Subject: Driverless haul trucks for an open-pit copper mine

We are fitting out one mine for driverless haulage and need a rigid rear-dump truck that can also draw its power from an overhead line on the main ramp. We need 40 a year. Our control centre sends the jobs, but a person must still be able to board and drive the truck in the workshop.

Each truck carries 290 t of broken rock at 1.8 t/m³. The ramp is 8 %, with 2 % rolling resistance. Loaded, the truck should climb at 12 km/h or more on the line and 10 km/h off it. Empty, it should reach 55 km/h on the level and hold 40 km/h down the ramp on electric braking. Parked, loaded and without power, it must stand on 12 %.

The line is 2600 V DC: two wires 3.9 m apart, 9.0 to 9.8 m above the road. Trucks may wander 1.2 m to either side.

At the crusher the roof is 16 m high. The ore needs a floor slope of 30° to run out, and the body should be up within 30 s. The wheels must turn inside a 33 m circle. The workshop door is 11.5 m wide and 9.5 m high, the bay is 20 m long, and its floor takes an empty truck of 250 t.

The pit is dusty and the roads are rutted. Anyone standing in front of the truck must be able to stop it from the ground. The raised body must be secured for service to ISO 13333.

We understand that you have your own machining, plate, welding and assembly halls, and regular suppliers of forgings, castings, mouldings, sheet metal, springs, hydraulics, engines, electrical drives and electronics.

# The design

**1. What the ramp and the load ask for**

- The mass budget is 216 t empty: 210 t of truck and 6 t of trolley gear. Adding up the pieces gives an estimate of 226 t, so I calculate with that. Loaded, it is 516 t.
- Ramp pull: 516 t × 9.81 × (0.08 + 0.02) = 506 kN. On a 1.875 m wheel radius that is 949 kN m.
- Six 53/80 R63 tyres carry 86 t each on average, two in front and four behind.
- At 1.8 t/m³ the load fills 161 m³.

**2. Electric wheels, because the ramp supplies electricity**

A mechanical driveline could not use the line. One large traction motor would still need a differential and heavy shafts. So each side of the rear axle gets its own 1100 kW induction motor inside the axle box, and a two-stage planetary reducer of 7.0 × 4.64 = 32.45.

- Torque: 18 kN m × 32.45 × 0.97 = 566 kN m a side, 1132 kN m in all, against 949.
- Speed: 3000 rpm / 32.45 = 92 rpm, or 65 km/h.
- A 2014 kW diesel and alternator feed the same DC link off the line. A 4 MW grid takes the braking power.
- Parking calipers sit on the motor shafts, where the reducer multiplies them. Two a side give 4 × 14 × 32.45 = 1817 kN m; the 12 % slope asks for 1131. One a side would give 909, too little to hold it alone.

**3. Front struts that are also the kingpins**

A straight front axle at wheel height, 1875, would run through the frame rails, which fill 1520 to 2400 there. Each wheel therefore hangs on a nitrogen-over-oil strut, bolted to a collar that bridges the engine bay. Its rod slides and turns.

- A third of the loaded truck puts 844 kN on each front wheel, 1.02 m outside the kingpin: 861 kN m. On the 360 rod that is 188 MPa. A pothole that doubles it gives 376 MPa, above the yield of S355, so the rod is quenched and tempered 42CrMo4. Its fatigue at the yokes is still to be worked out.
- Steering: two 160/90 cylinders at 19 MPa push 382 kN and pull 261 kN on a 0.54 m lever, 349 kN m together. At full lock the inner wheel's lever falls to 0.32 m.

**4. A rear axle on one nose bearing**

The axle box pivots on a spherical bearing ahead of it, with two struts behind and one cross link. With two thirds of the weight on the rear, each strut carries 344 t × 9.81 × 2.55/3.80 / 2 = 1.13 MN at rest, against its 1.7 MN; three quarters would give 1.27. A bump that doubles the 1.13 gives 2.26: the maker must confirm that peak, or the strut must grow. Motor cables, brake hoses and the cooling-air duct cross to the axle above the nose, where it moves least.

**5. A body that holds the rock and lifts it**

- Level with the side tops, and with a 1:1 slope at the open tail, the body holds 20.3 m² × 8.32 m = 169 m³.
- The floor is 20 mm wear plate of 450 HB, the front wall 10, the sides 8. Box sills and joists carry the floor.
- Two three-stage cylinders at 17.2 MPa give 2 × 1.38 MN × 3.97 m = 11.0 MN m at the start. The load needs 7.4 and the body about 1.4.
- The tightest point is the change to the last stage, near 30°: about 5.7 MN m against 5.2 if no rock has left yet.
- Oil: 0.38 m³ at 930 l/min takes 25 s.

**6. Collectors that keep clear of the rising canopy**

Collectors on the canopy would tip with the body. They stand instead on a tower bolted to the bumper and stayed to the deck. The knees point forward: pointing back, they would lie over the canopy's front edge and be struck as it rises. The price is overhang ahead of the bumper.

- The heads lift 2.12 m, from 8.28 to 10.40 m.
- The carbon strips have 3160 of flat length, so a wire may run 1.58 m off the middle.
- Each lift cylinder gives 44 kN × 0.16 m = 7 kN m, against an estimated 6.
- Insulators 105 high carry the live bases.

**7. Frame, deck and people**

The rails are boxes, 300 wide and 880 deep at the waist, with 30 webs and 50 flanges, because rutted roads twist the frame and open sections are weak in torsion. The cab, drive cabinet and grid ride on one deck, which is fitted out beside the truck and lifted on. A diagonal stair starts on the bumper. Below it a boarding ladder swings down on a 2.8 kN m rotary actuator; the ladder's own weight, about 150 kg at 0.75 m, asks for 1.1.

**8. Making 40 a year**

- *Frame, axle box and body:* plate and tube, cut, rolled or sawn, then welded. Plates larger than our 4 × 2 m cutting table are butt-welded from panels. Pin bores in the lugs are ground.
- *Wheel frames, hubs and spindles:* sand-cast steel, because flanges and bearing seats change section too much for plate. The castings need blends at the corners. Their seats are too large for our lathe, so they are ground.
- *Pins:* 42CrMo4, turned or ground.
- *Boxes:* 3 mm sheet, folded or flat, welded onto 25 mm bases that take tapped holes.
- *Pantographs:* welded tube and plate, with bronze bushes at the pivots.
- *Bought:* engine, alternator, motors, reducers, wet brakes, bearings, hydraulics, tyres and rims, air cleaners with precleaners for the dust, converters, radars, lidars and the autonomy computer.

**9. Cables and hoses**

- Line cables run from the tower to fused contactors and a reactor, then to the drive cabinet.
- Motor leads and pantograph hoses pass the deck's rear edge in the middle, away from the exhaust pipes.
- Accumulators keep steering and brakes alive if the pumps stop.
- Stop buttons in the cab and on the bumper's battery box break the feed to the outputs: contactors open and brakes close.

**10. Order of assembly and service**

1. Weld the frame and fit the body pads.
2. Build the axle with both wheel drives; pin it to the frame with link and struts.
3. Bolt on the front corners, then steering cylinders and tie rod.
4. Slide in the power module from the front; add exhausts, radiator, grille, pumps, hoist cylinders and tanks.
5. Fit air cleaners, ducts and battery box, then the finished deck, silencers, stair and ladder.
6. Fit the wheels, then pin on the body.
7. Erect the tower and pantographs, lay the remaining lines, charge the struts and test.

For service, eyes under the rear sills take a sling down to the axle and hold the body up.

**11. Check against the brief**

- Volume: met, 169 m³ for 161.
- Payload: the struts carry 290 t at rest by calculation; the strength of frame and body is to be calculated, then tested. Tyres: missed, 86 t each where catalogues give about 82.5 at 50 km/h. The truck must get lighter or the maker allow the load, which is then to be tested.
- Ramp on the line: met by calculation. 2.2 MW less a tenth, over 506 kN, is 14 km/h.
- Ramp on diesel: met by calculation, 11.5 km/h after a fifth for fan, pumps and losses. The line thus saves fuel more than time.
- Level speed: met, 65 km/h for 55, where rolling takes 0.7 MW.
- Ramp descent, empty: met. 133 kN at 40 km/h is 1.5 MW, against 2.2 MW of motor.
- Parking on 12 %: met, 1817 kN m for 1131.
- Wire height: met. With tyres flattened 0.2 m and the front struts fully in, the reach is still 10.0 m.
- Wander of 1.2 m: covered by the strips on even ground. The 0.38 m left allows 2.2° of lean; ruts may ask more, which is to be worked out. Beyond about 1.0 m the nearer spring reaches its stop and only the arm follows the wire; wear there is to be tested.
- Tipping: a 37.5° floor slope in 25 s and 14.4 m high suits the brief, but the lift isn't shown: under a tenth is spare at the last stage, before seal friction. Calculate both body and friction, or enlarge that stage.
- Turning circle: met, about 30 m over the tyres. The pantograph knees sweep about 35 m, 8 m up.
- Door and bay: met, 10.0 m wide over the mirrors, 8.3 m high, 17.7 m long.
- Empty mass: 226 t and some 5 t of fuel and oil are under 250 by estimate only; weigh the first truck. It is 10 t over my own budget. The body's heavy sills and tail joist take that; see if they can be thinner.
- Driving by hand: cab, seat, console, stair and ladder are there; accelerator and brake pedals are still to be specified with the console.
- Jobs from the control centre: computer and radio are there; the data link is still to be agreed with you.
- Stop from the ground: missed, the button is 1.82 m up and ISO 13850 asks for 0.6 to 1.7. It must move down to the bumper's face.
- ISO 13333: eyes and lugs are provided; the sling is still to be chosen and the set tested.
- Dust, tyre heating over a shift, and steering a loaded truck at a standstill: to be tested, the last after setting the tyres' scrub against 349 kN m.
- 40 a year: the processes suit it; hours are not costed.

design.py (build123d, millimetres) builds the pieces and their assembly, and ends with product, the parts list, where each made piece names the folder of its shop programs. Its other words: bodies: what moves as one, the first standing still; joins: how the copies of a body hold; joints: a tree, each at 0 in the pose drawn; stops: copies that meet at the end of a range; loops: pins that close a linkage; couples: gears, screws, belts and cables; rolls: how it runs on the floor; springs: their two ends; cables: drawn only; order: each copy with the way it comes from, and how far; show: about six seconds of the product at work; along: threaded on before the wire is fixed; yearly: how many are made in a year; spec: the ratings, loads, sizes and flows of such a product; drives: what moves each axis; tools: tool points with their payload. Part 1 of 9:

FILE: design.py
"""Rigid rear-dump mining truck of 290 t payload: AC electric drive, trolley gear, driverless control.

x points to the truck's left, y to its rear, z up; the origin is on the floor under the front axle.
"""

from functools import cache
from math import acos, atan2, cos, degrees, dist, hypot, radians, sin, sqrt, tan

from build123d import *


# ---------------------------------------------------------------- wheels and axles
TYRE_D, TYRE_W, TREAD_LUGS = 3750, 1330, 42
GROOVE_W, GROOVE_DEPTH, GROOVE_X, ZIGZAG, LUG_SKEW = 58, 85, 320, 26, 18  # ZIGZAG and LUG_SKEW in degrees
RIM_D, RIM_W, RIM_FLANGE, RIM_BORE = 1600, 914, 127, 1540  # 63 x 36 inch five-piece rim
AXLE_Z, WHEELBASE = TYRE_D / 2, 6350
FRONT_TYRE_X, INNER_TYRE_X, OUTER_TYRE_X = 3100, 1855, 3505
RIM_RING_T, RIM_OFFSET, INNER_RIM_OFFSET = 40, 295, 325  # mounting rings, from the tyre's middle
WHEEL_BOLTS, RIM_BOLT_R, INNER_RIM_BOLT_R = 30, 652, 725
END_CAP_T = 6  # plates that close the ends of tubes
CLEAR = {4: 4.5, 8: 9, 12: 13.5, 16: 17.5, 20: 22, 24: 25, 30: 33}  # ISO 273 clearance holes
PITCH = {4: 0.7, 8: 1.25, 10: 1.5, 12: 1.75, 16: 2, 20: 2.5, 22: 1, 24: 3, 30: 3.5}
PRESS, CUP_PRESS, PIN_PLAY = 0.09, 0.1, 0.4  # on the diameter
END_PLAY, BALL_PLAY = 0.5, 1  # along a pin
WELD_GAP = 0.38
DOWEL_D, DOWEL_L, DOWEL_DEPTH = 40, 80, 45  # spring pins carry the torque across bolted faces, 320 kN each

# ---------------------------------------------------------------- body
BODY_X, SIDE_X = 4370, 4160  # outer plane, inside of the side sheets
WALL_Y, TAIL_Y, CANOPY_Y = 1700, 11300, -3000
FLOOR_Z, FLOOR_SLOPE, FLOOR_T, FLOOR_L = 4130, 7.5, 20, 9660
WALL_FOOT_Z, SIDE_TOP_Z, CANOPY_Z, FASCIA_Z, SHOULDER_Z = 3850, 7030, 7400, 7710, 7640
SIDE_DROP = 200  # the sides reach below the floor
PANELS, SKIN_T, SIDE_T, CANOPY_T = 5, 10, 8, 5
RIBS, RIB_PITCH, RIB_W, RIB_H, RIB_T, KNEE_R = 9, 1000, 300, 250, 8, 750
RIB_Y, RIB_Z = WALL_Y - SKIN_T - RIB_H, CANOPY_Z - RIB_H
KNEE_Y, KNEE_Z = RIB_Y - KNEE_R, RIB_Z - KNEE_R
POST_Y = (3400, 9400)  # the front post's rear edge, the rear post's front edge
TOP_RAIL_Z, BOLSTER_Z = (6380, SIDE_TOP_Z), (5260, 5760)
SILL_W, SILL_H, SILL_T, SILL_R, PAD_H = 350, 500, 35, 50, 40
JOISTS, JOIST_FIRST, JOIST_PITCH, JOIST_T, TAIL_JOIST_T = 8, 400, 1100, 12, 20  # along the floor
HINGE, HINGE_PIN_D, HINGE_LUG_T = (7900, 4100), 200, 60
HOIST_X, HOIST_FOOT, HOIST_HEAD, HOIST_STAGE = 1250, (3250, 2000), (3760, 3950), 1070
TIP_ANGLE = 45

# ---------------------------------------------------------------- frame
RAIL_X, RAIL_W, WEB_T, FLANGE_T, RAIL_BEND_R = 780, 300, 30, 50, 500
RAIL_IN, RAIL_OUT = RAIL_X - RAIL_W / 2, RAIL_X + RAIL_W / 2
HORN_Z, WAIST_Z, BELLY_Z, ARCH_Z = (1220, 1570), (1570, 2350), 1200, 3300
WAIST_Y, FLANGE_SEAMS = (-700, 1100), (3300, 4200, 6000)
WEB_SEAMS = (-4320, -900, 1900, 3800, 5700, 8200)
CROSS_TUBE_D = 400
HOIST_TUBE, MID_TUBE, REAR_TUBE = (3250, 1530, 500), (4700, 3350, CROSS_TUBE_D), (7000, 3750, CROSS_TUBE_D)  # y, z, diameter
HOSE_SLEEVE = (2500, 1850, 460)
HINGE_BOSS_D, HINGE_BUSH_D = 320, 240.6
COLLAR_Y, COLLAR_T, COLLAR_X, COLLAR_Z, SEAT_Z = 340, 40, 1720, 3780, 4130
PAD_YS = (3200, 4700, 6200)
NOSE, PIN_D, LUG_T, LUG_GAP, LUG_R = (3800, 1500), 120, 50, 130, 120
NOSE_LUG_T, NOSE_GAP = 80, 190
HINGE_GRIP, NOSE_GRIP = SILL_W + 2 * HINGE_LUG_T, NOSE_GAP + 2 * NOSE_LUG_T
REAR_STRUT_Y, REAR_STRUT_Z, REAR_TRAVEL, ROLL_ANGLE = 7600, (1400, 3080), 239, 6.5
LINK_Y, LINK_Z, LINK_X = 7050, 3050, (-300, RAIL_X)
TANK_X, TANK_Y, TANK_Z, TANK_EAR_Z = 1550, (2680, 4210), (1400, 3300), 3450
TANK_ARM_YS, FUEL_W, OIL_W = (2850, 4110), 1600, 350
BEARER_YS, BEARER_Z, SUBFRAME_X, SUBFRAME_T = (-2150, -1100, 1100), 1600, 480, 80
CRANK_Z, ENGINE_Y, PUMP_Y = 2700, (-2900, -100), 2200

# ---------------------------------------------------------------- front end
BUMPER_X, BUMPER_Y, BUMPER_Z, BUMPER_S, DECK_T = 2700, -4620, 1630, 300, 10
UPRIGHT_X, UPRIGHT_Y, UPRIGHT_S, OUTRIGGER_X, OUTRIGGER_Z = 2625, -2900, 250, 2800, 1170
GRILLE_X, GRILLE_Y, GRILLE_Z, GRILLE_BAR_Z, GRILLE_POST = 1750, -3950, (1730, 4330), (2980, 3080), 100
SLATS, SLAT_W, CROSS_BARS, CROSS_BAR = 17, 18, 15, (10, 12)  # in each grating; a cross bar's height and depth
LAMP_D, LAMP_PITCH, LAMP_X, LAMP_ZS = 180, 210, 1520, (4190, 2860)
CLEANER_X, CLEANER_Z, CLEANER_PITCH, INTAKE_Z = 3165, 3800, 555, 3650
PIPE_D, PIPE_T, PIPE_FLANGE, PIPE_BOLTS, ELBOW_LEG = 280, 6, 300, [(u, v) for u in (-120, 120) for v in (-120, 120)], 500  # intake and exhaust
FLAP_X, FLAP_Z, FLAP_BOLT_Z = (3050, 3680), (1370, 3200), 3150
STAIR_X, STAIR_Y, STAIR_W, STAIR_TREADS, STRINGER = (-870, 1750), -4310, 500, 11, (50, 200)
LADDER_PIVOT, LADDER_Y, LADDER_L, LADDER_LEAN, LADDER_SWING = (2830, 1600), -4200, 1450, 9, 145
FIRE_TANK_AT, EXTINGUISHERS = (-1290, -4170), ((-2400, -4230), (-2040, -4230))

# ---------------------------------------------------------------- deck
DECK_X, DECK_Y, DECK_Z, DECK_STRIPS = 4080, (-3280, 700), 4450, 5
BEAM_W, BEAM_H, GIRDER_X = 150, 250, 1600
DECK_UNDER = DECK_Z - DECK_T - BEAM_H
SEAT_T, SEAT_S, SEAT_BOLT = 30, 460, 190
RAIL_D, RAIL_T, RAIL_H, RAIL_R, RAIL_INSET, KNEE_RAIL_D = 42.4, 3.2, 1000, 110, 40, 30  # handrails
HOOPS = {"front": 2240, "side": 1880, "short": 545}
# Sheet boxes: x0, x1, y0, y1, height.
CAB = (1750, 3450, -2700, -800, 1800)
CABINET = (-1200, 1500, -1500, -600, 2220)
SWITCH_BOX = (-2740, -1760, -2700, -2000, 1440)
CONTROL_BOX = (1080, 1640, -2600, -2200, 1030)
BATTERY_BOX = (-680, 880, -4600, -4050, 380)
BASE_T, SHEET_T, FOOT_T = 25, 3, 12
GRID_AT, GRID_SIZE = (-2800, -550), (1940, 1900, 1970)
COOLER_AT, COOLER_TAPS, DECK_EXTINGUISHER = (3630, -2500), (140, 320), (3830, -2950)
BOARD_SIZE, BOARD_HOLES = (140, 100, 1.6), (130, 90)

# ---------------------------------------------------------------- front corners
KINGPIN_X, STEER_ANGLE, FRONT_BUMP, FRONT_DROOP = 2080, 40, 100, 235
STRUT_D, STRUT_BORE, STRUT_Z = 460, 400.6, (2400, 3900)
STRUT_ROD_D, STRUT_BUSH_D, GLAND_H, PISTON_T = 359.8, 380, 200, 79
STRUT_PAD_T, STRUT_COLLAR_T, STRUT_COLLAR_ZS = 60, 60, (2720, 3250, 3840)
STRUT_BOLTS, STRUT_DOWELS = [[(y, 3150 + i * z) for y in (-370, 370) for i in (-1, 1) for z in zs] for zs in ((165, 385, 495, 605), (55, 275))]
STRUT_CAP_R, STRUT_CAP_BOLT_R, STRUT_CAP_T = 300, 265, 80
YOKE_ZS, YOKE_T, SPINDLE_X = (1430, 2050), 150, 2330
ARM_T, STEER_PIN_D, STEER_GAP, ARM_LOWER_T = 60, 80, 100, 40
STEER_Z = YOKE_ZS[0] - ARM_T - STEER_GAP / 2
TIE_PIN, RAM_PIN, RAM_ANCHOR = (1800, 850), (1910, 520), (220, 200)
FRONT_BEARING, FRONT_BEARING_XS = (420, 560, 100), (2850, 3380)

# ---------------------------------------------------------------- wheel drives, measured from the truck's middle
BOX_R, BOX_T, BOX_X, BOX_RING_T, BOX_BOLT_R = 950, 30, 1000, 80, 890
FRAME_X, FRAME_END_X = BOX_X + BOX_RING_T, 3130
NOSE_X, NOSE_T, NOSE_Y, NOSE_Z = 400, 25, 4200, (1250, 2400)
BRAKE_X, BRAKE_BOLT_R, BRAKE_DRIVE_R = 1630, 665, 540
REAR_BEARING, REAR_BEARING_XS = (660, 850, 120), (2180, 3010)
HUB_X, HUB_FLANGE_T = (2100, 3120), 80
MOTOR_R, MOTOR_X, MOTOR_BOLT_R = 550, (260, 1180), 600
SUPPORT_T, SUPPORT_BOLT_R, GEAR_BOLT_R = 60, 290, 550
TUBE_R, TUBE_T, COVER_X, COVER_BOLT_R = 610, 20, 3940, 565
STAGES = ((8, 18, 45, 108), (11, 22, 29, 80))  # module; teeth of sun, planet and ring
STAGE_XS = ((3280, 3440), (3580, 3880))
STAGE_RATIOS = [1 + ring / sun for _, sun, _, ring in STAGES]  # 32.45 in all

# ---------------------------------------------------------------- tower and pantographs
TOWER_X, TOWER_Y, TOWER_S, TOWER_Z = 985, -4775, 120, (1600, 7570)
TOWER_BAR_ZS, BRACE_S, OUTRIGGER_FOOT_Z = (2200, 4590, 7010), 60, 6330
TOP_X, TOP_YS, TOP_S = 2930, (-5425, -4125), 150
STAY_S, STAY_TOP_Y, STAY_FOOT_Y = 100, -4350, -3100
FOOT_PLATE_L, STAY_HOLES = 280, [(-105, 0), (105, 0)]
PANTOGRAPH_X, PANTOGRAPH_Y, PANTOGRAPH_Z, INSULATOR_X, INSULATOR_H = 1950, -4550, 7975, 780, 105
# Pivots (forward, up) from the main pivot, folded
KNEE, HEAD, COUPLER_FOOT, COUPLER_TAIL = (1650, 70), (120, 200), (300, -110), (1770, 20)
GUIDE_FOOT, GUIDE_HEAD, CRANK_PIN, LIFT_ANCHOR = (1580, 30), (0, 100), (-60, -160), (560, -170)
LINK_T, EYE_T, ARM_W, PIVOT_D, PIVOT_TAP, LIFT_ANGLE = 40, 30, 30, 32, 24, 42  # EYE_T: plates that swing on a shoulder screw
COUPLER_X, UPPER_X, LOWER_X, GUIDE_X = 500, 540, 580, 620  # inner faces of the four planes of links
HEAD_L, STRIP_L, STRIP_PITCH, CARRIER_Z, CARRIER_S = 3600, 3300, 400, 255, 50
SPRING_X, STRIP_TRAVEL, PLUNGER_D, PLUNGER_L, PLUNGER_PLAY = 820, 40, 20, 200, 1
SPRING_D, SPRING_WIRE, SPRING_COILS, SPRING_FREE, SPRING_L = 44, 4, 8, 125, 100  # 5.1 N/mm: 400 N on a head presses its strips 17 down
BUSH_D, BUSH_L, BUSH_PRESS = 40, 38, 0.05  # pivot bushes: their ends take the thrust, and their play the welded arms' widths


# ================================================================ sketches and stock shapes
def eased(corners, closed):
    """Lines and arcs through corners (point, radius), inside a BuildLine."""
    count, runs = len(corners), []
    for k, (p, r) in enumerate(corners):
        if not r or not closed and k in (0, count - 1):
            runs.append((p, None, p))
            continue
        back, on = (corners[k - 1][0] - p).normalized(), (corners[(k + 1) % count][0] - p).normalized()
        half = acos(back.dot(on)) / 2
        runs.append((p + back * (r / tan(half)), p + (back + on).normalized() * (r / sin(half) - r), p + on * (r / tan(half))))
    for k, (start, middle, end) in enumerate(runs):
        if middle is not None:
            ThreePointArc(start, middle, end)
        if (closed or k < count - 1) and (runs[(k + 1) % count][0] - end).length > 1e-4:
            Line(end, runs[(k + 1) % count][0])


def outline(*corners):
    """A closed sketch through corners (u, v) or (u, v, radius)."""
    if sum(a[0] * b[1] - a[1] * b[0] for a, b in zip(corners, corners[1:] + corners[:1])) < 0:
        corners = corners[::-1]
    with BuildSketch() as sketch:
        with BuildLine():
            eased([(Vector(*c[:2]), c[2] if len(c) > 2 else 0) for c in corners], True)
        make_face()
    return sketch.sketch


def oblong(u0, u1, v0, v1, r=0):
    return outline((u0, v0, r), (u1, v0, r), (u1, v1, r), (u0, v1, r))


def lobes(*circles):
    """The outline that a band takes round circles (u, v, radius), listed anticlockwise."""
    ways = [atan2(b[1] - a[1], b[0] - a[0]) - acos((a[2] - b[2]) / dist(a[:2], b[:2])) for a, b in zip(circles, circles[1:] + circles[:1])]
    on = lambda c, way: (c[0] + c[2] * cos(way), c[1] + c[2] * sin(way))
    with BuildSketch() as sketch:
        with BuildLine():
            for k, c in enumerate(circles):
                if c[2]:
                    turn = (ways[k] - ways[k - 1]) % radians(360)
                    ThreePointArc(on(c, ways[k - 1]), on(c, ways[k - 1] + turn / 2), on(c, ways[k]))
                Line(on(c, ways[k]), on(circles[(k + 1) % len(circles)], ways[k]))
        make_face()
    return sketch.sketch


def disc(d, u=0, v=0):
    with BuildSketch() as sketch:
        with Locations((u, v)):
            Circle(d / 2)
    return sketch.sketch


def circle_of(count, r, first=None):
    """Evenly spaced points, by default half a step off the axes."""
    first = 180 / count if first is None else first
    return [(r * cos(radians(first + 360 * k / count)), r * sin(radians(first + 360 * k / count))) for k in range(count)]


def corners_of(w, h, u=0, v=0):
    return [(u + i * w / 2, v + j * h / 2) for i in (-1, 1) for j in (-1, 1)]


def sized(points, d):
    return [(u, v, d) for u, v in points]


def plate(t, sketch, holes=(), windows=(), within=None):
    """A flat plate from z = 0 to t, with round holes (u, v, d) and windows; within: the part of the sketch to keep."""
    with BuildPart() as part:
        with BuildSketch():
            add(sketch)
            if within:
                add(within, mode=Mode.INTERSECT)
            for u, v, d in holes:
                with Locations((u, v)):
                    Circle(d / 2, mode=Mode.SUBTRACT)
            if windows:
                add(list(windows), mode=Mode.SUBTRACT)
        extrude(amount=t)
    return part.part


def folded(path, t, r, width):
    """Sheet bent along z. path is one face's line, of radius r at each corner; the metal lies to its left."""
    points = [Vector(*p[:2]) for p in path]
    ways = [(b - a).normalized() for a, b in zip(points, points[1:])]
    near, far = [], []
    for k, p in enumerate(points):
        before, after = ways[max(k - 1, 0)], ways[min(k, len(ways) - 1)]
        shift = Vector(0, 0, 1).cross(before + after) * (t / (1 + before.dot(after)))
        bent = 0 < k < len(points) - 1
        near.append((p.X, p.Y, r * bent))
        far.append((p.X + shift.X, p.Y + shift.Y, (r - t if before.cross(after).Z > 0 else r + t) * bent))
    with BuildPart() as part:
        extrude(outline(*near, *far[::-1]), amount=width)
    return part.part


def rolled(r, t, width, start=0, end=360):
    """Plate rolled about z to an outer radius r."""
    with BuildPart() as part:
        with BuildSketch(Plane.XZ.rotated((0, 0, start))):
            add(oblong(r - t, r, 0, width))
        revolve(axis=Axis.Z, revolution_arc=end - start)
    return part.part


def sawn(section, length, start=0, end=0):
    """A length of stock along z. start, end: slope of each cut in degrees, rising toward +y."""
    spare = 1000 if start or end else 0
    with BuildPart() as part:
        with BuildSketch(Plane.XY.offset(-spare)):
            add(section)
        extrude(amount=length + 2 * spare)
        if spare:
            split(bisect_by=Plane((0, 0, 0), z_dir=(0, -sin(radians(start)), cos(radians(start)))), keep=Keep.TOP)
            split(bisect_by=Plane((0, 0, length), z_dir=(0, -sin(radians(end)), cos(radians(end)))), keep=Keep.BOTTOM)
    return part.part


def hollow(w, h, wall, r=None):
    """Cold-formed rectangular tube, EN 10219; with r, its corners' radius, a hot-finished one."""
    r = r or 2 * wall
    with BuildSketch() as sketch:
        RectangleRounded(w, h, r)
        RectangleRounded(w - 2 * wall, h - 2 * wall, r - wall, mode=Mode.SUBTRACT)
    return sketch.sketch


def pipe(d, wall):
    with BuildSketch() as sketch:
        Circle(d / 2)
        Circle(d / 2 - wall, mode=Mode.SUBTRACT)
    return sketch.sketch


def channel(w, h, wall):
    """Its back lies on the u axis."""
    return outline((-w / 2, 0), (w / 2, 0), (w / 2, h), (w / 2 - wall, h), (w / 2 - wall, wall), (wall - w / 2, wall), (wall - w / 2, h), (-w / 2, h))


def flat_bar(w, h):
    return oblong(-w / 2, w / 2, -h / 2, h / 2)


def bent(path, r, section):
    """Tube bent through points (u, v) in its own XY plane."""
    points = [Vector(*p) for p in path]
    with BuildPart() as part:
        with BuildLine() as line:
            eased([(p, r) for p in points], False)
        with BuildSketch(Plane(points[0], x_dir=(0, 0, 1), z_dir=points[1] - points[0])):
            add(section)
        sweep(path=line.line)
    return part.part


def turned(*profile):
    """A profile (r, z) or (r, z, fillet) revolved about z."""
    with BuildPart() as part:
        with BuildSketch(Plane.XZ):
            add(outline(*profile))
        revolve(axis=Axis.Z)
    return part.part


def casting(*profile):
    """A profile (r, z) or (r, z, blend) revolved about z. The blends are drawn as chamfers"""
    points, corners = [Vector(*p[:2]) for p in profile], []
    for k, (p, given) in enumerate(zip(points, profile)):
        ways = [(points[(k + n) % len(points)] - p).normalized() for n in (-1, 1)]
        corners += [p + way * given[2] for way in ways] if len(given) > 2 else [p]
    return turned(*[(p.X, p.Y) for p in corners])


def ring(bore, d, z0, z1):
    return turned((bore / 2, z0), (d / 2, z0), (d / 2, z1), (bore / 2, z1))


# ================================================================ features, inside a BuildPart
X, Y, Z = Vector(1, 0, 0), Vector(0, 1, 0), Vector(0, 0, 1)


def block(x0, x1, y0, y1, z0, z1, mode=Mode.ADD):
    with Locations(((x0 + x1) / 2, (y0 + y1) / 2, (z0 + z1) / 2)):
        Box(abs(x1 - x0), abs(y1 - y0), abs(z1 - z0), mode=mode)


def bosses(points, way, d, length, mode=Mode.ADD):
    with Locations(*[Plane(p, z_dir=way).location for p in points]):
        Cylinder(d / 2, length, align=(Align.CENTER, Align.CENTER, Align.MIN), mode=mode)


def bores(points, way, d, depth):
    bosses(points, way, d, depth, Mode.SUBTRACT)


def dowel_holes(points, way):
    """Blind, with the drill's point."""
    with Locations(*[Plane(p, z_dir=-way).location for p in points]):
        add(turned((0, 0), (DOWEL_D / 2, 0), (DOWEL_D / 2, -DOWEL_DEPTH), (0, -DOWEL_DEPTH - 0.3 * DOWEL_D)), mode=Mode.SUBTRACT)


def at_z(points, z):
    return [(u, v, z) for u, v in points]


def at_y(points, y):
    return [(u, y, v) for u, v in points]


def drilled(stock, points, way, d, depth):
    with BuildPart() as part:
        add(stock)
        bores(points, way, d, depth)
    return part.part


# ================================================================ places
def side(x):
    """A plate drawn in (y, z), its thickness from x toward the left."""
    return Plane.YZ.offset(x).location


def facing(y):
    """A plate drawn in (x, z), its thickness from y toward the front."""
    return Plane.XZ.offset(-y).location


def along_x(x, y, z):
    return Plane((x, y, z), x_dir=Y, z_dir=X).location


def along_y(x, y, z):
    return Plane((x, y, z), x_dir=X, z_dir=Y).location


def toward(a, b, across=X):
    """z runs from a to b; x is as near to across as it can be."""
    way = (Vector(b) - Vector(a)).normalized()
    return Plane(a, x_dir=Vector(across) - way * way.dot(across), z_dir=way).location


def pointing(points, way):
    """Screws and studs: their heads look along way."""
    return [Plane(p, z_dir=way).location for p in points]


def both(places, depth=None):
    """Each place and its mirror image, for a piece that is symmetric about z = depth / 2, or else about its XZ plane."""
    flip = lambda v: Vector(-v.X, v.Y, v.Z)
    places = places if isinstance(places, list) else [places]
    planes = [Plane(p) for p in places]
    if depth is None:
        return places + [Plane(flip(p.origin), x_dir=flip(p.x_dir), z_dir=flip(p.z_dir)).location for p in planes]
    return places + [Plane(flip(p.origin + p.z_dir * depth), x_dir=flip(p.x_dir), z_dir=-flip(p.z_dir)).location for p in planes]


def within(frames, places):
    """The same places in each of several frames."""
    return [frame * place for frame in frames for place in (places if isinstance(places, list) else [places])]


def copies(piece, places):
    return [place * piece for place in (places if isinstance(places, list) else [places])]


def floor_z(y, h=0):
    """Height at y of the plane that lies h above the underside of the body's floor."""
    return FLOOR_Z + (y - WALL_Y) * tan(radians(FLOOR_SLOPE)) + h / cos(radians(FLOOR_SLOPE))


FLOOR = Location((0, WALL_Y, FLOOR_Z), (FLOOR_SLOPE, 0, 0))
REAR_AXLE = along_x(0, WHEELBASE, AXLE_Z)
DRIVES = both(REAR_AXLE)
CORNERS = both(along_x(0, 0, AXLE_Z))
KINGPINS = both(Pos(KINGPIN_X, 0, 0) * Rot(0, 0, 0))
PANTOGRAPHS = [Pos(x, PANTOGRAPH_Y, PANTOGRAPH_Z) * Rot(0, 0, 180) for x in (PANTOGRAPH_X, -PANTOGRAPH_X)]  # the knees point forward


# ================================================================ screws, pins and bearings
@cache
def hex_bolt(d, length):
    """ISO 4017."""
    flats, head = {8: (13, 5.3), 12: (18, 7.5), 16: (24, 10), 20: (30, 12.5), 24: (36, 15), 30: (46, 18.7)}[d]
    with BuildPart() as part:
        with BuildSketch():
            RegularPolygon(flats / 2, 6, major_radius=False)
        extrude(amount=head)
        bosses([(0, 0, 0)], -Z, d, length)
    return part.part


@cache
def cap_screw(d, length):
    """ISO 4762."""
    head, key = {4: (7, 3)}[d]
    with BuildPart() as part:
        add(turned((0, -length), (d / 2, -length), (d / 2, 0), (head / 2, 0), (head / 2, d), (0, d)))
        with BuildSketch(Plane.XY.offset(d)):
            RegularPolygon(key / 2, 6, major_radius=False)
        extrude(amount=-d / 2, mode=Mode.SUBTRACT)
    return part.part


@cache
def make_spring_pin():
    """As fitted; the joint's face lies at z = 0."""
    r, half = (DOWEL_D + 0.06) / 2, DOWEL_L / 2
    with BuildPart() as part:
        add(ring(2 * r - 15, 2 * r, -half, half))
        block(0, DOWEL_D, -1, 1, -half, half, Mode.SUBTRACT)
    return part.part


PIN_HEAD, PIN_TAP, CAP_T = 15, 62, 12
STEER_GRIP, CLEVIS_GRIP = ARM_T + STEER_GAP + ARM_LOWER_T, LUG_GAP + 2 * LUG_T


def headed_pin(d, grip):
    """The head bears on z = 0; the far end has a lead-in and is tapped M24 for its cap."""
    r, tip = (d - PIN_PLAY) / 2, -grip - END_PLAY
    stock = turned((0, tip), (r - 2, tip), (r, tip + 2), (r, 0), (d / 2 + PIN_HEAD - 1, 0), (d / 2 + PIN_HEAD - 1, PIN_HEAD), (0, PIN_HEAD))
    return drilled(stock, [(0, 0, tip)], Z, 24, PIN_TAP)


def make_steering_pin():
    return headed_pin(STEER_PIN_D, STEER_GRIP)


@cache
def make_clevis_pin():
    return headed_pin(PIN_D, CLEVIS_GRIP)


def plain_pin(grip):
    length = grip + END_PLAY
    with BuildPart() as part:
        add(sawn(disc(HINGE_PIN_D - PIN_PLAY), length))
        bores([(0, 0, 0)], Z, 24, PIN_TAP)
        bores([(0, 0, length)], -Z, 24, PIN_TAP)
    return part.part


def make_hinge_pin():
    return plain_pin(HINGE_GRIP)


def make_nose_pin():
    return plain_pin(NOSE_GRIP)


@cache
def make_pin_cap():
    return plate(CAP_T, disc(PIN_D + 30), [(0, 0, CLEAR[24])])


@cache
def make_hinge_pin_cap():
    return plate(CAP_T, disc(HINGE_PIN_D + 60), [(0, 0, CLEAR[24])])


BALLS = {80: (58, 44, 55), 120: (88, 70, 85), 200: (135, 100, 130)}  # ISO 12240 by bore: radius of the sphere, widths of the outer and the inner ring
GREASE_GROOVE, GREASE_DEPTH = 0.7, 2  # a share of the outer ring's width; all grooves are drawn as one


def ball(d, gap):
    """Inner ring of a spherical plain bearing with its two spacers, along x."""
    r, outer, width = BALLS[d]
    groove = GREASE_GROOVE * outer
    with BuildPart() as part:
        Sphere(r, rotation=(0, 90, 0))
        block(-width / 2, width / 2, -2 * r, 2 * r, -2 * r, 2 * r, Mode.INTERSECT)
        block(-groove / 2, groove / 2, -2 * r, 2 * r, -2 * r, 2 * r, Mode.SUBTRACT)
        bosses([(-groove / 2, 0, 0)], X, 2 * (r - 2 * GREASE_DEPTH), groove)
        bosses([((BALL_PLAY - gap) / 2, 0, 0)], X, 1.14 * d, gap - BALL_PLAY)
        bores([(-gap, 0, 0)], X, d, 2 * gap)
    return part.part


def socket(d, z=0):
    """Feature: the seat of that ball at z, with its grease groove."""
    r, width, _ = BALLS[d]
    with Locations((0, 0, z)):
        Sphere(r + 0.05, rotation=(0, 90, 0), mode=Mode.SUBTRACT)
    bores([(-GREASE_GROOVE * width / 2, 0, z)], X, 2 * (r + GREASE_DEPTH), GREASE_GROOVE * width)


def socket_eye(d, neck, z=0, way=1):
    """Feature: an eye for that ball at z, on a neck that runs along way."""
    r, width, _ = BALLS[d]
    bosses([(-width / 2, 0, z)], X, 2.7 * r, width)
    block(-width / 2, width / 2, -0.8 * r, 0.8 * r, z, z + way * neck)
    socket(d, z)


def plain_eye(d, outer, width, neck, z=0, way=1):
    bosses([(-width / 2, 0, z)], X, outer, width)
    block(-width / 2, width / 2, -0.35 * outer, 0.35 * outer, z, z + way * neck)
    bores([(-width, 0, z)], X, d, 2 * width)


def cylinder_tube(d, bore, rod, z0, z1, cap, gland):
    """A barrel that is shut at z0 and has a gland for the rod at z1."""
    return turned((0, z0), (d / 2, z0), (d / 2, z1), (rod / 2 + 0.05, z1), (rod / 2 + 0.05, z1 - gland), (bore / 2, z1 - gland), (bore / 2, z0 + cap), (0, z0 + cap))


def piston_rod(rod, bore, z0, z1, piston):
    return turned((0, z0), (bore / 2 - 0.05, z0), (bore / 2 - 0.05, z0 + piston), (rod / 2, z0 + piston), (rod / 2, z1), (0, z1))


def bearing_cone(bore, d, width):
    """Inner ring of a tapered roller bearing with its rollers; the large end is at z = 0."""
    depth = (d - bore) / 2
    return turned((bore / 2, 0), (bore / 2 + 0.4 * depth, 0), (bore / 2 + 0.4 * depth, 10), (bore / 2 + 0.8 * depth - 0.05, 10), (bore / 2 + 0.6 * depth - 0.05, width - 10), (bore / 2, width - 10))


def bearing_cup(bore, d, width):
    depth = (d - bore) / 2
    return turned((bore / 2 + 0.8 * depth, 10), (d / 2, 10), (d / 2, width), (bore / 2 + 0.6 * depth, width), (bore / 2 + 0.6 * depth, width - 10))


# ================================================================ frame: two box rails
# Plates over 4000 x 2000 are butt-welded from panels
def rail_top(y):
    return y, floor_z(y, -SILL_H - PAD_H - FLANGE_T)


BUMPER_BACK = BUMPER_Y + BUMPER_S
TOP_FRONT = [(BUMPER_BACK, HORN_Z[1]), (-2600, HORN_Z[1]), (-1300, WAIST_Z[1]), (WAIST_Y[0], WAIST_Z[1])]
TOP_RISER = [(WAIST_Y[1], WAIST_Z[1]), (1500, WAIST_Z[1]), rail_top(2700), rail_top(FLANGE_SEAMS[1])]
TOP_REAR = [rail_top(FLANGE_SEAMS[1]), rail_top(7650)]
BOTTOM_FRONT = [(WAIST_Y[0], WAIST_Z[0]), (-1300, WAIST_Z[0]), (-2600, HORN_Z[0]), (BUMPER_BACK, HORN_Z[0])]
BOTTOM_BELLY = [(FLANGE_SEAMS[0], BELLY_Z), (2700, BELLY_Z), (1500, WAIST_Z[0]), (WAIST_Y[1], WAIST_Z[0])]
BOTTOM_ARCH = [(FLANGE_SEAMS[2], ARCH_Z), (5500, ARCH_Z), (3800, BELLY_Z), (FLANGE_SEAMS[0], BELLY_Z)]
STRAIGHT_L = WAIST_Y[1] - WAIST_Y[0]
PAD_PLACES = [Pos(RAIL_X, y, floor_z(y, -SILL_H - PAD_H)) * Rot(FLOOR_SLOPE, 0, 0) for y in PAD_YS]
PAD_SCREWS = [(0, -120), (0, 120)]
VALVE_AT, VALVE_BOLTS = (2050, 2250), corners_of(440, 300)  # on the left rail's outer web


def rail_web(k):
    curved = lambda path: [(*p, RAIL_BEND_R) for p in path[1:-1]]
    tail = [TOP_REAR[1], (HINGE[0] + 260, HINGE[1] + 280, 260), (HINGE[0] + 260, ARCH_Z + 400), (FLANGE_SEAMS[2] + STRAIGHT_L, ARCH_Z)]
    web = outline(TOP_FRONT[0], *curved(TOP_FRONT), *curved(TOP_RISER), *tail, *curved(BOTTOM_ARCH), *curved(BOTTOM_BELLY), *curved(BOTTOM_FRONT), BOTTOM_FRONT[-1])
    holes = [(y, z, d + WELD_GAP) for y, z, d in (HOSE_SLEEVE, HOIST_TUBE, MID_TUBE, REAR_TUBE, (*HINGE, HINGE_BOSS_D)) if WEB_SEAMS[k] < y < WEB_SEAMS[k + 1]]
    return plate(WEB_T, web, holes, within=oblong(WEB_SEAMS[k], WEB_SEAMS[k + 1], 0, 5000))


def rail_flange(path, pads=()):
    """Rolled to the edge of the webs, and tapped for the body pads that it carries."""
    with BuildPart() as part:
        add(folded(path, FLANGE_T, RAIL_BEND_R, RAIL_W))
        for pad in pads:
            for screw in within([side(RAIL_IN).inverse() * pad], [Pos(*p) for p in PAD_SCREWS]):
                bores([screw.position], -Plane(screw).z_dir, 16, FLANGE_T)
    return part.part


def make_horn_web():
    return rail_web(0)


def make_waist_web():
    return rail_web(1)


def make_belly_web():
    return rail_web(2)


def make_arch_web():
    return rail_web(3)


def make_tail_web():
    return rail_web(4)


def make_horn_top_flange():
    return rail_flange(TOP_FRONT)


def make_riser_flange():
    return rail_flange(TOP_RISER, PAD_PLACES[:1])


def make_tail_top_flange():
    return rail_flange(TOP_REAR, PAD_PLACES[1:])


def make_horn_bottom_flange():
    return rail_flange(BOTTOM_FRONT)


def make_belly_flange():
    return rail_flange(BOTTOM_BELLY)


def make_arch_flange():
    return rail_flange(BOTTOM_ARCH)


@cache
def make_straight_flange():
    return plate(FLANGE_T, oblong(-RAIL_W / 2, RAIL_W / 2, 0, STRAIGHT_L))


def make_hoist_tube():
    return sawn(pipe(HOIST_TUBE[2], 30), 2 * (TANK_X - DECK_T))


@cache
def make_cross_tube():
    return sawn(pipe(CROSS_TUBE_D, 25), 2 * RAIL_OUT + 60)


def make_hoist_tube_cap():
    return plate(DECK_T, disc(HOIST_TUBE[2] - 20))


@cache
def make_cross_tube_cap():
    return plate(DECK_T, disc(CROSS_TUBE_D - 20))


TAIL_PLATE_Y, TAIL_PLATE_T, TAIL_LAMP_X, TAIL_SADDLE_X = 7330, 12, 220, 120


def make_tail_saddle():
    y, z, d = REAR_TUBE
    return plate(TAIL_PLATE_T, outline((y + 100, z - 110), (TAIL_PLATE_Y, z - 70), (TAIL_PLATE_Y, z + 70), (y + 100, z + 110)), [(y, z, d + WELD_GAP)])


def make_tail_plate():
    return plate(TAIL_PLATE_T, oblong(-310, 310, -85, 85, 20), [(0, 0, 12), (-TAIL_LAMP_X, 0, 8), (TAIL_LAMP_X, 0, 8)])


def make_rear_radar():
    with BuildPart() as part:
        add(plate(55, oblong(-75, 75, -60, 60, 12)))
        bosses([(0, 0, 0)], -Z, 12, 12)
    return part.part


SLEEVE_L, BOSS_L = RAIL_W + 20, SILL_W - 2


def make_hose_sleeve():
    return sawn(pipe(HOSE_SLEEVE[2], 10), SLEEVE_L)


def make_hinge_boss():
    return sawn(pipe(HINGE_BOSS_D, (HINGE_BOSS_D - HINGE_BUSH_D) / 2), BOSS_L)


def make_hinge_bush():
    return ring(HINGE_PIN_D, HINGE_BUSH_D + PRESS, 0, BOSS_L)


def tube_lug(t, pin, d, r, keep=None):
    """A lug that is threaded on the hoist tube, or sits on it as a saddle."""
    y, z, tube = HOIST_TUBE
    return plate(t, lobes((y, z, tube / 2 + 80), (*pin, r)), [(y, z, tube + WELD_GAP), (*pin, d)], within=keep)


def make_hoist_foot_lug():
    return tube_lug(LUG_T, HOIST_FOOT, PIN_D, LUG_R + 10)


def make_nose_lug():
    return tube_lug(NOSE_LUG_T, NOSE, HINGE_PIN_D, 220, oblong(HOIST_TUBE[0] + 20, 5000, 0, 3000))


RAIL_SOFFIT = ARCH_Z - FLANGE_T


def make_strut_top_lug():
    y, z = REAR_STRUT_Y, REAR_STRUT_Z[1]
    return plate(LUG_T, lobes((y, z, LUG_R), (y + 190, RAIL_SOFFIT, 0), (y - 190, RAIL_SOFFIT, 0)), [(y, z, PIN_D)])


def make_link_frame_lug():
    return plate(LUG_T, lobes((RAIL_X, LINK_Z, LUG_R), (RAIL_OUT, RAIL_SOFFIT, 0), (RAIL_IN, RAIL_SOFFIT, 0)), [(RAIL_X, LINK_Z, PIN_D)])


# ---------------------------------------------------------------- collar over the engine
COLLAR_FOOT_X, COLLAR_KNEE_Z, COLLAR_BEAM_H = 1150, 2350, SEAT_Z - COLLAR_Z
COLLAR_WALL_T, WAIST_SOFFIT = 25, WAIST_Z[0] - FLANGE_T
AXLE_BEAM = (500, 300)


def make_collar_cheek():
    return plate(COLLAR_T, outline((RAIL_OUT, WAIST_SOFFIT), (COLLAR_FOOT_X, WAIST_SOFFIT), (COLLAR_X, COLLAR_KNEE_Z), (COLLAR_X, COLLAR_Z), (RAIL_OUT, COLLAR_Z)))


def make_collar_inner_wall():
    return plate(COLLAR_WALL_T, oblong(COLLAR_T - COLLAR_Y, COLLAR_Y - COLLAR_T, WAIST_Z[1], COLLAR_Z))


COLLAR_SLOPE = ((COLLAR_FOOT_X, 0, WAIST_SOFFIT), (COLLAR_X, 0, COLLAR_KNEE_Z))


def make_collar_soffit():
    return plate(COLLAR_WALL_T, oblong(COLLAR_T - COLLAR_Y, COLLAR_Y - COLLAR_T, 0, round(dist(*COLLAR_SLOPE))))


def make_collar_beam():
    return sawn(hollow(800, COLLAR_BEAM_H, 20), 2 * COLLAR_X)


def make_strut_pad():
    return plate(STRUT_PAD_T, oblong(-450, 450, COLLAR_KNEE_Z, SEAT_Z, 40), sized(STRUT_BOLTS, 30) + sized(STRUT_DOWELS, DOWEL_D))


def make_axle_beam():
    return sawn(hollow(*AXLE_BEAM, 20), 2 * RAIL_OUT)


def make_axle_beam_end():
    w, h = AXLE_BEAM
    return plate(DECK_T, oblong(-w / 2, w / 2, -h / 2, h / 2, 40), [(0, 40 - h / 2, 12)])


ANCHOR_T = (ARM_T + ARM_LOWER_T) / 2


def make_anchor_plate():
    x, y = RAM_ANCHOR
    return plate(ANCHOR_T, lobes((-x - 200, 0, 0), (x + 200, 0, 0), (x, y, 90), (-x, y, 90)), [(x, y, STEER_PIN_D), (-x, y, STEER_PIN_D)])


BEARER_T = 60
BEARER_BOLTS = [(x, y) for x in (-SUBFRAME_X, SUBFRAME_X) for y in (-80, 80)]


def make_engine_bearer():
    return plate(BEARER_T, oblong(-RAIL_IN, RAIL_IN, -180, 180), sized(BEARER_BOLTS, 24))


PUMP_BOLTS, PUMP_PLATE_T = circle_of(4, 175), 25  # SAE F four-bolt flange


def make_pump_bracket():
    return plate(PUMP_PLATE_T, oblong(-RAIL_IN, RAIL_IN, -220, 220), [(0, 0, 180), *sized(PUMP_BOLTS, 24)])


def make_valve_pad():
    return plate(30, oblong(-260, 260, -190, 190, 20), sized(VALVE_BOLTS, 16))


TANK_PAD_T, TANK_BOLTS = 40, corners_of(120, 160)


@cache
def make_bracket_arm():
    return sawn(hollow(200, 250, 12), TANK_X - TANK_PAD_T - RAIL_OUT)


def make_tank_pad():
    return plate(TANK_PAD_T, oblong(-120, 120, -145, 145, 15), sized(TANK_BOLTS, 24))


ACCUMULATOR_XS, ACCUMULATOR_ZS = (1150, 1500), (2650, 3200)


def make_accumulator_pad():
    return plate(25, oblong(RAIL_OUT + 30, COLLAR_X - 30, -50, 50), [(x + i * 150, 0, 16) for x, i in zip(ACCUMULATOR_XS, (-1, 1))] + [(sum(ACCUMULATOR_XS) / 2, 0, 16)])


def make_body_pad():
    with BuildPart() as part:
        add(plate(PAD_H, oblong(-140, 140, -200, 200, 20), sized(PAD_SCREWS, CLEAR[16])))
        bores(at_z(PAD_SCREWS, PAD_H), -Z, 40, PAD_H - 15)
    return part.part


# ---------------------------------------------------------------- bumper, uprights and radiator housing
BUMPER_MID_Y, BUMPER_MID_Z, PLATFORM_Z = BUMPER_Y + BUMPER_S / 2, BUMPER_Z - BUMPER_S / 2, BUMPER_Z - DECK_T
SHIELD_Y = UPRIGHT_Y - DECK_T
RADIATOR_Y = -3600
RADIATOR_BOLTS = corners_of(2700, 240, 0, RADIATOR_Y)
BATTERY_BOLTS = [(x, -4120) for x in (-560, 100, 560)]
STAIR_FOOT_BOLTS, POST_FOOT_BOLTS = [(1530, -4180), (1970, -4180)], [(-1625, -4240), (-1625, -4120)]
PLATFORM_BOLTS = [*RADIATOR_BOLTS, *BATTERY_BOLTS, *STAIR_FOOT_BOLTS, *POST_FOOT_BOLTS, FIRE_TANK_AT, *EXTINGUISHERS]
WAY_D, WAY_RELIEF = 160, 10  # a box's base holds the grommet; the plate under it is cut wider
PLATFORM_WAY = (353, -4145, WAY_D)
RADAR_BOLTS = [(-620, BUMPER_MID_Z), (620, BUMPER_MID_Z)]
FOOT_BOLTS, FOOT_Z = corners_of(270, 150), 1480


def make_bumper():
    stock = sawn(hollow(BUMPER_S, BUMPER_S, 12), 2 * BUMPER_X)
    with BuildPart() as part:
        add(stock)
        bores([(-BUMPER_S / 2, 0, x + BUMPER_X) for x, _ in RADAR_BOLTS], X, 12, 12)
        bores([(-BUMPER_S / 2, FOOT_Z + v - BUMPER_MID_Z, BUMPER_X + i * TOWER_X + u) for i in (-1, 1) for u, v in FOOT_BOLTS], X, CLEAR[24], 12)  # room for the tower bolts' tips
    return part.part


def make_box_end():
    return plate(DECK_T, oblong(-BUMPER_S / 2, BUMPER_S / 2, -BUMPER_S / 2, BUMPER_S / 2, 24), [(0, -120, 12.5)])


def make_platform():
    """One plate serves both sides; the holes that take no bolt drain it."""
    holes = sized(PLATFORM_BOLTS, CLEAR[16]) + [(*PLATFORM_WAY[:2], PLATFORM_WAY[2] + WAY_RELIEF)]
    return plate(DECK_T, oblong(0, BUMPER_X, BUMPER_BACK, SHIELD_Y), sorted({(abs(x), y, d) for x, y, d in holes}))


def make_tow_eye():
    return plate(LUG_T, lobes((BUMPER_Y + 130, 1160, 110), (BUMPER_BACK, 1160, 0), (BUMPER_BACK, BUMPER_Z - BUMPER_S, 0), (BUMPER_Y + 30, BUMPER_Z - BUMPER_S, 0)), [(BUMPER_Y + 130, 1160, 100)])


def make_tower_pad():
    return plate(30, oblong(-170, 170, -115, 115, 15), sized(FOOT_BOLTS, 24))


def make_outrigger():
    return sawn(hollow(BUMPER_S, BUMPER_S, 12), OUTRIGGER_X - RAIL_OUT)


def make_front_cross_member():
    return sawn(hollow(BUMPER_S, BUMPER_S, 12), 2 * RAIL_IN)


UPRIGHT_FOOT_Z = OUTRIGGER_Z + BUMPER_S


def make_upright():
    return sawn(hollow(UPRIGHT_S, UPRIGHT_S, 10), SEAT_Z - UPRIGHT_FOOT_Z)


CLEANER_TAPS = corners_of(700, 640, 0, -140)
CLEANER_BOLTS = [(CLEANER_X + u, CLEANER_Z + v) for u, v in CLEANER_TAPS]
FLAP_BOLTS = [(FLAP_X[0] + 120 + 215 * k, FLAP_BOLT_Z) for k in range(3)]


def make_shield():
    edge = outline((GRILLE_X, UPRIGHT_FOOT_Z), (OUTRIGGER_X, UPRIGHT_FOOT_Z), (3110, 2900), (3110, 3100), (FLAP_X[1], 3100), (FLAP_X[1], SEAT_Z), (GRILLE_X, SEAT_Z))
    return plate(DECK_T, edge, [(CLEANER_X, INTAKE_Z, PIPE_D - 2 * PIPE_T)] + sized(DUCT_BOLTS + CLEANER_BOLTS, CLEAR[16]) + sized(FLAP_BOLTS, CLEAR[12]))


# Intake ducts: a flange on the shield, a mitred elbow, and a hump hose with two clamps onto the turbocharger
ENGINE_X, SPIGOT_L, HOSE_GAP = 800, 70, 60
DUCT_BOLTS = [(CLEANER_X + u, INTAKE_Z + v) for u, v in PIPE_BOLTS]
DUCT_TAPS = [(x - CLEANER_X, z - CLEANER_Z) for x, z in DUCT_BOLTS]
INTAKE_HOSE_L, INTAKE_HOSE_D, CLAMP_W, CLAMP_INSET = 2 * SPIGOT_L + HOSE_GAP - 20, PIPE_D + 16, 24, 14
INTAKE_END_X, INTAKE_START_Y = ENGINE_X + HOSE_GAP, UPRIGHT_Y + BASE_T
INTAKE_Y = INTAKE_START_Y + ELBOW_LEG


def make_intake_pipe():
    return sawn(pipe(PIPE_D, PIPE_T), CLEANER_X - INTAKE_END_X, 0, 45)


def make_intake_hose():
    """It is pushed on tight, then clamped."""
    bore, r, half = (PIPE_D - PRESS) / 2, INTAKE_HOSE_D / 2, INTAKE_HOSE_L / 2
    return turned((bore, -half), (r, -half), (r, -25), (r + 14, -8), (r + 14, 8), (r, 25), (r, half), (bore, half))


def make_hose_clamp():
    r = INTAKE_HOSE_D / 2
    with BuildPart() as part:
        add(ring(INTAKE_HOSE_D, INTAKE_HOSE_D + 3, -CLAMP_W / 2, CLAMP_W / 2))
        block(-30, 30, r + 0.5, r + 16, -8, 8)
        bosses([(30, r + 9, 0)], X, 8, 30)
    return part.part


SEATS = [(UPRIGHT_X - 60, UPRIGHT_Y + UPRIGHT_S / 2), (GIRDER_X - 120, 0)]
SEAT_HOLES = [[(-SEAT_BOLT, -60), (-SEAT_BOLT, 60)], [(-100, -480), (-100, 480)]]
SEAT_SIZES = [(-SEAT_S / 2, SEAT_S / 2, -150, 150, 15), (-200, 200, -540, 540, 15)]


def deck_seat(k):
    """Frame and deck have the same plate, turned end for end: one's clearance holes lie under the other's tapped ones."""
    return plate(SEAT_T, oblong(*SEAT_SIZES[k]), sized(SEAT_HOLES[k], CLEAR[24]) + [(-u, v, 24) for u, v in SEAT_HOLES[k]])


@cache
def make_front_seat():
    return deck_seat(0)


@cache
def make_rear_seat():
    return deck_seat(1)


GRILLE_IN, GRILLE_BOLTS = GRILLE_X - GRILLE_POST, [(GRILLE_Y + GRILLE_POST / 2, z) for z in (1780, 2650, 4330)]


def make_radiator_side():
    return plate(DECK_T, outline((GRILLE_Y, BUMPER_Z), (SHIELD_Y, BUMPER_Z), (SHIELD_Y, SEAT_Z), (DECK_Y[0] - 20, SEAT_Z), (DECK_Y[0] - 20, DECK_Z - DECK_T), (GRILLE_Y, DECK_Z - DECK_T)), sized(GRILLE_BOLTS, CLEAR[12]))


def make_grille_post():
    stock = sawn(hollow(GRILLE_POST, GRILLE_POST, 12), DECK_Z - DECK_T - BUMPER_Z)
    return drilled(stock, [(GRILLE_POST / 2, 0, z - BUMPER_Z) for _, z in GRILLE_BOLTS], -X, 12, 12)


def make_grille_bar():
    return sawn(hollow(GRILLE_POST, GRILLE_POST, 5), 2 * GRILLE_IN)


GRATINGS = 4
GRATING_W, GRATING_H, GRATING_T = 2 * GRILLE_IN / GRATINGS, GRILLE_BAR_Z[0] - GRILLE_Z[0], 30


def make_grating():
    """Close upright slats, with thin cross bars set back between them."""
    pitch = (GRATING_W - SLAT_W) / (SLATS - 1)
    with BuildPart() as part:
        with BuildSketch():
            Rectangle(GRATING_W, GRATING_H)
            with GridLocations(pitch, 0, SLATS - 1, 1):
                Rectangle(pitch - SLAT_W, GRATING_H - 2 * CROSS_BAR[0], mode=Mode.SUBTRACT)
        extrude(amount=GRATING_T)
        with BuildSketch():
            with GridLocations(0, GRATING_H / (CROSS_BARS + 1), 1, CROSS_BARS):
                Rectangle(GRATING_W, CROSS_BAR[0])
        extrude(amount=CROSS_BAR[1])
    return part.part


def lamp_plate(count):
    return plate(12, oblong(-LAMP_PITCH * (count - 0.5), LAMP_PITCH / 2, -105, 105, 30), [(-LAMP_PITCH * k, 0, 12) for k in range(count)])


def make_upper_lamp_plate():
    return lamp_plate(2)


def make_lower_lamp_plate():
    return lamp_plate(3)


def make_head_lamp():
    return turned((0, -12), (6, -12), (6, 0), (55, 0), (LAMP_D / 2, 35), (LAMP_D / 2, 60), (LAMP_D / 2 - 14, 60), (LAMP_D / 2 - 14, 68), (0, 68))


SIDE_LADDER_X, SIDE_LADDER_YS, RUNGS, RUNG_PITCH = 1880, (-3830, -3380), 8, 300
GRAB_Y, GRAB_Z = GRILLE_Y + GRILLE_POST / 2, 2800


def make_ladder_stile():
    return sawn(flat_bar(80, 12), DECK_UNDER - BUMPER_Z)


def make_ladder_rung():
    return sawn(disc(28), SIDE_LADDER_YS[1] - SIDE_LADDER_YS[0] - 12)


def make_ladder_bracket():
    return plate(12, oblong(GRILLE_X + DECK_T, SIDE_LADDER_X - 40, -50, 50))

def make_air_cleaner():
    """The back lies on y = 0; the two lids face forward."""
    lids = [(i * CLEANER_PITCH / 2, -380, 0) for i in (-1, 1)]
    with BuildPart() as part:
        block(-540, 540, -380, 0, -720, 260)
        fillet(part.edges().filter_by(Axis.Y), 40)
        block(-540, 540, -30, 0, -720, -560, Mode.SUBTRACT)
        bosses(lids, -Y, 470, 70)
        chamfer(part.edges().filter_by(GeomType.CIRCLE).group_by(Axis.Y)[0], 15)
        bores([(x, -450, z) for x, _, z in lids], Y, 170, 15)
        bosses([(x, -435, z) for x, _, z in lids], -Y, 70, 30)
        block(-470, 470, -560, -380, -620, -310)  # rain hood over the inlet
        block(-455, 455, -545, -380, -620, -325, Mode.SUBTRACT)
        block(-590, 590, -400, -30, -620, -310)
        with Locations(*[(x, -200, -720) for x in (-350, 0, 350)]):
            add(turned((0, 0), (150, 0), (150, -70), (130, -130), (50, -200), (50, -280), (0, -280)))
        bores(at_y(CLEANER_TAPS, 0), -Y, 16, 35)
        bores(at_y(DUCT_TAPS, 0), -Y, 16, 35)
        bores([(0, 0, INTAKE_Z - CLEANER_Z)], -Y, PIPE_D - 2 * PIPE_T, 200)
    return part.part


FLAP_T, FLAP_BAR_T = 12, 12


def make_front_flap():
    return plate(FLAP_T, oblong(*FLAP_X, *FLAP_Z), sized(FLAP_BOLTS, CLEAR[12]))


def make_front_flap_bar():
    return plate(FLAP_BAR_T, oblong(FLAP_X[0] + 60, FLAP_X[1], FLAP_BOLT_Z - 40, FLAP_BOLT_Z + 40), sized(FLAP_BOLTS, 12))


def make_front_radar():
    with BuildPart() as part:
        block(-660, 660, -10, 0, -100, 100)
        block(-570, 570, -50, 0, -100, 100)
        for x in (-370, 0, 370):
            block(x - 150, x + 150, -50, -40, -65, 65, Mode.SUBTRACT)
        bores([(x, 0, 0) for x, _ in RADAR_BOLTS], -Y, CLEAR[12], 10)
    return part.part


def bottle(d, height):
    """A pressure bottle in its floor bracket, with valve and lever."""
    with BuildPart() as part:
        shoulder = height - 60 - d / 2
        dome = [(d / 2 * cos(way), shoulder + d / 2 * sin(way)) for way in (acos(56 / d) * k / 4 for k in range(5))]  # in four bands
        add(turned((0, 0), (d / 2 + 8, 0), (d / 2 + 8, 60), (d / 2, 60), *dome, (28, height), (0, height)))
        block(-70, 50, -12, 12, height - 25, height)
        bores([(0, 0, 0)], Z, 16, 35)
    return part.part


def make_fire_tank():
    return bottle(330, 790)


@cache
def make_extinguisher():
    return bottle(210, 660)


# ---------------------------------------------------------------- diagonal stair and folding ladder
STAIR_FOOT_Z, LANDING_H = BUMPER_Z + BASE_T, 150
LANDING_Z = DECK_Z - DECK_T - LANDING_H
STAIR_TOP_Z = DECK_Z - DECK_T - 150
STAIR_ANGLE = degrees(atan2(STAIR_TOP_Z - STAIR_FOOT_Z, STAIR_X[1] - STAIR_X[0]))
STAIR_L = hypot(STAIR_TOP_Z - STAIR_FOOT_Z, STAIR_X[1] - STAIR_X[0])
STRINGER_YS = [STAIR_Y + i * (STAIR_W + STRINGER[0]) / 2 for i in (-1, 1)]
STRINGERS = [toward((STAIR_X[1], y, STAIR_FOOT_Z), (STAIR_X[0], y, STAIR_TOP_Z), -Y) for y in STRINGER_YS]
LANDING_X, LANDING_Y = (-1700, STAIR_X[0]), (BUMPER_Y, GRILLE_Y)
STANCHION_L = 620


def make_stringer():
    return sawn(hollow(*STRINGER, 4), STAIR_L, STAIR_ANGLE - 90, STAIR_ANGLE)


@cache
def make_tread():
    return sawn(channel(200, 40, 4), STAIR_W)


def make_stair_foot():
    return plate(BASE_T, oblong(1480, 2130, BUMPER_Y, STRINGER_YS[1] + 40, 15), sized(STAIR_FOOT_BOLTS, 16))


def make_landing_foot():
    return plate(BASE_T, oblong(-1720, -1530, BUMPER_Y, -4070, 15), sized(POST_FOOT_BOLTS, 16))


def make_landing_post():
    return sawn(hollow(150, 150, 6), LANDING_Z - STAIR_FOOT_Z)


def make_landing_beam():
    return sawn(hollow(150, LANDING_H, 6), LANDING_X[1] - LANDING_X[0] - DECK_T)


def make_landing_header():
    return plate(DECK_T, oblong(BUMPER_Y, GRILLE_Y - 50, DECK_Z - 330, DECK_Z - DECK_T))


def make_landing_plate():
    return plate(DECK_T, oblong(*LANDING_X, *LANDING_Y))


STAIR_RAIL_RISE, STAIR_RAIL_START, STANCHION_SS = STRINGER[1] / 2 + STANCHION_L + RAIL_D / 2, 270, (700, 2100, 3500)


def make_stanchion():
    return sawn(disc(KNEE_RAIL_D), STANCHION_L)


# The boarding ladder swings out and down about its foot. Its own plane has x across it, y along it, z to the front, and the pivot as origin.
LADDER_PLANE = Pos(LADDER_PIVOT[0], LADDER_Y, LADDER_PIVOT[1]) * Rot(0, LADDER_LEAN, 0) * Rot(90, 0, 0)
LADDER_W, LADDER_T, LADDER_HUB_T, LADDER_RAKE = 220, 15, 20, 180 - LADDER_LEAN - LADDER_SWING
LADDER_TREADS, LADDER_FIRST, LADDER_PITCH = 5, 210, 280
LADDER_HALF = STAIR_W / 2 + LADDER_T + LADDER_HUB_T
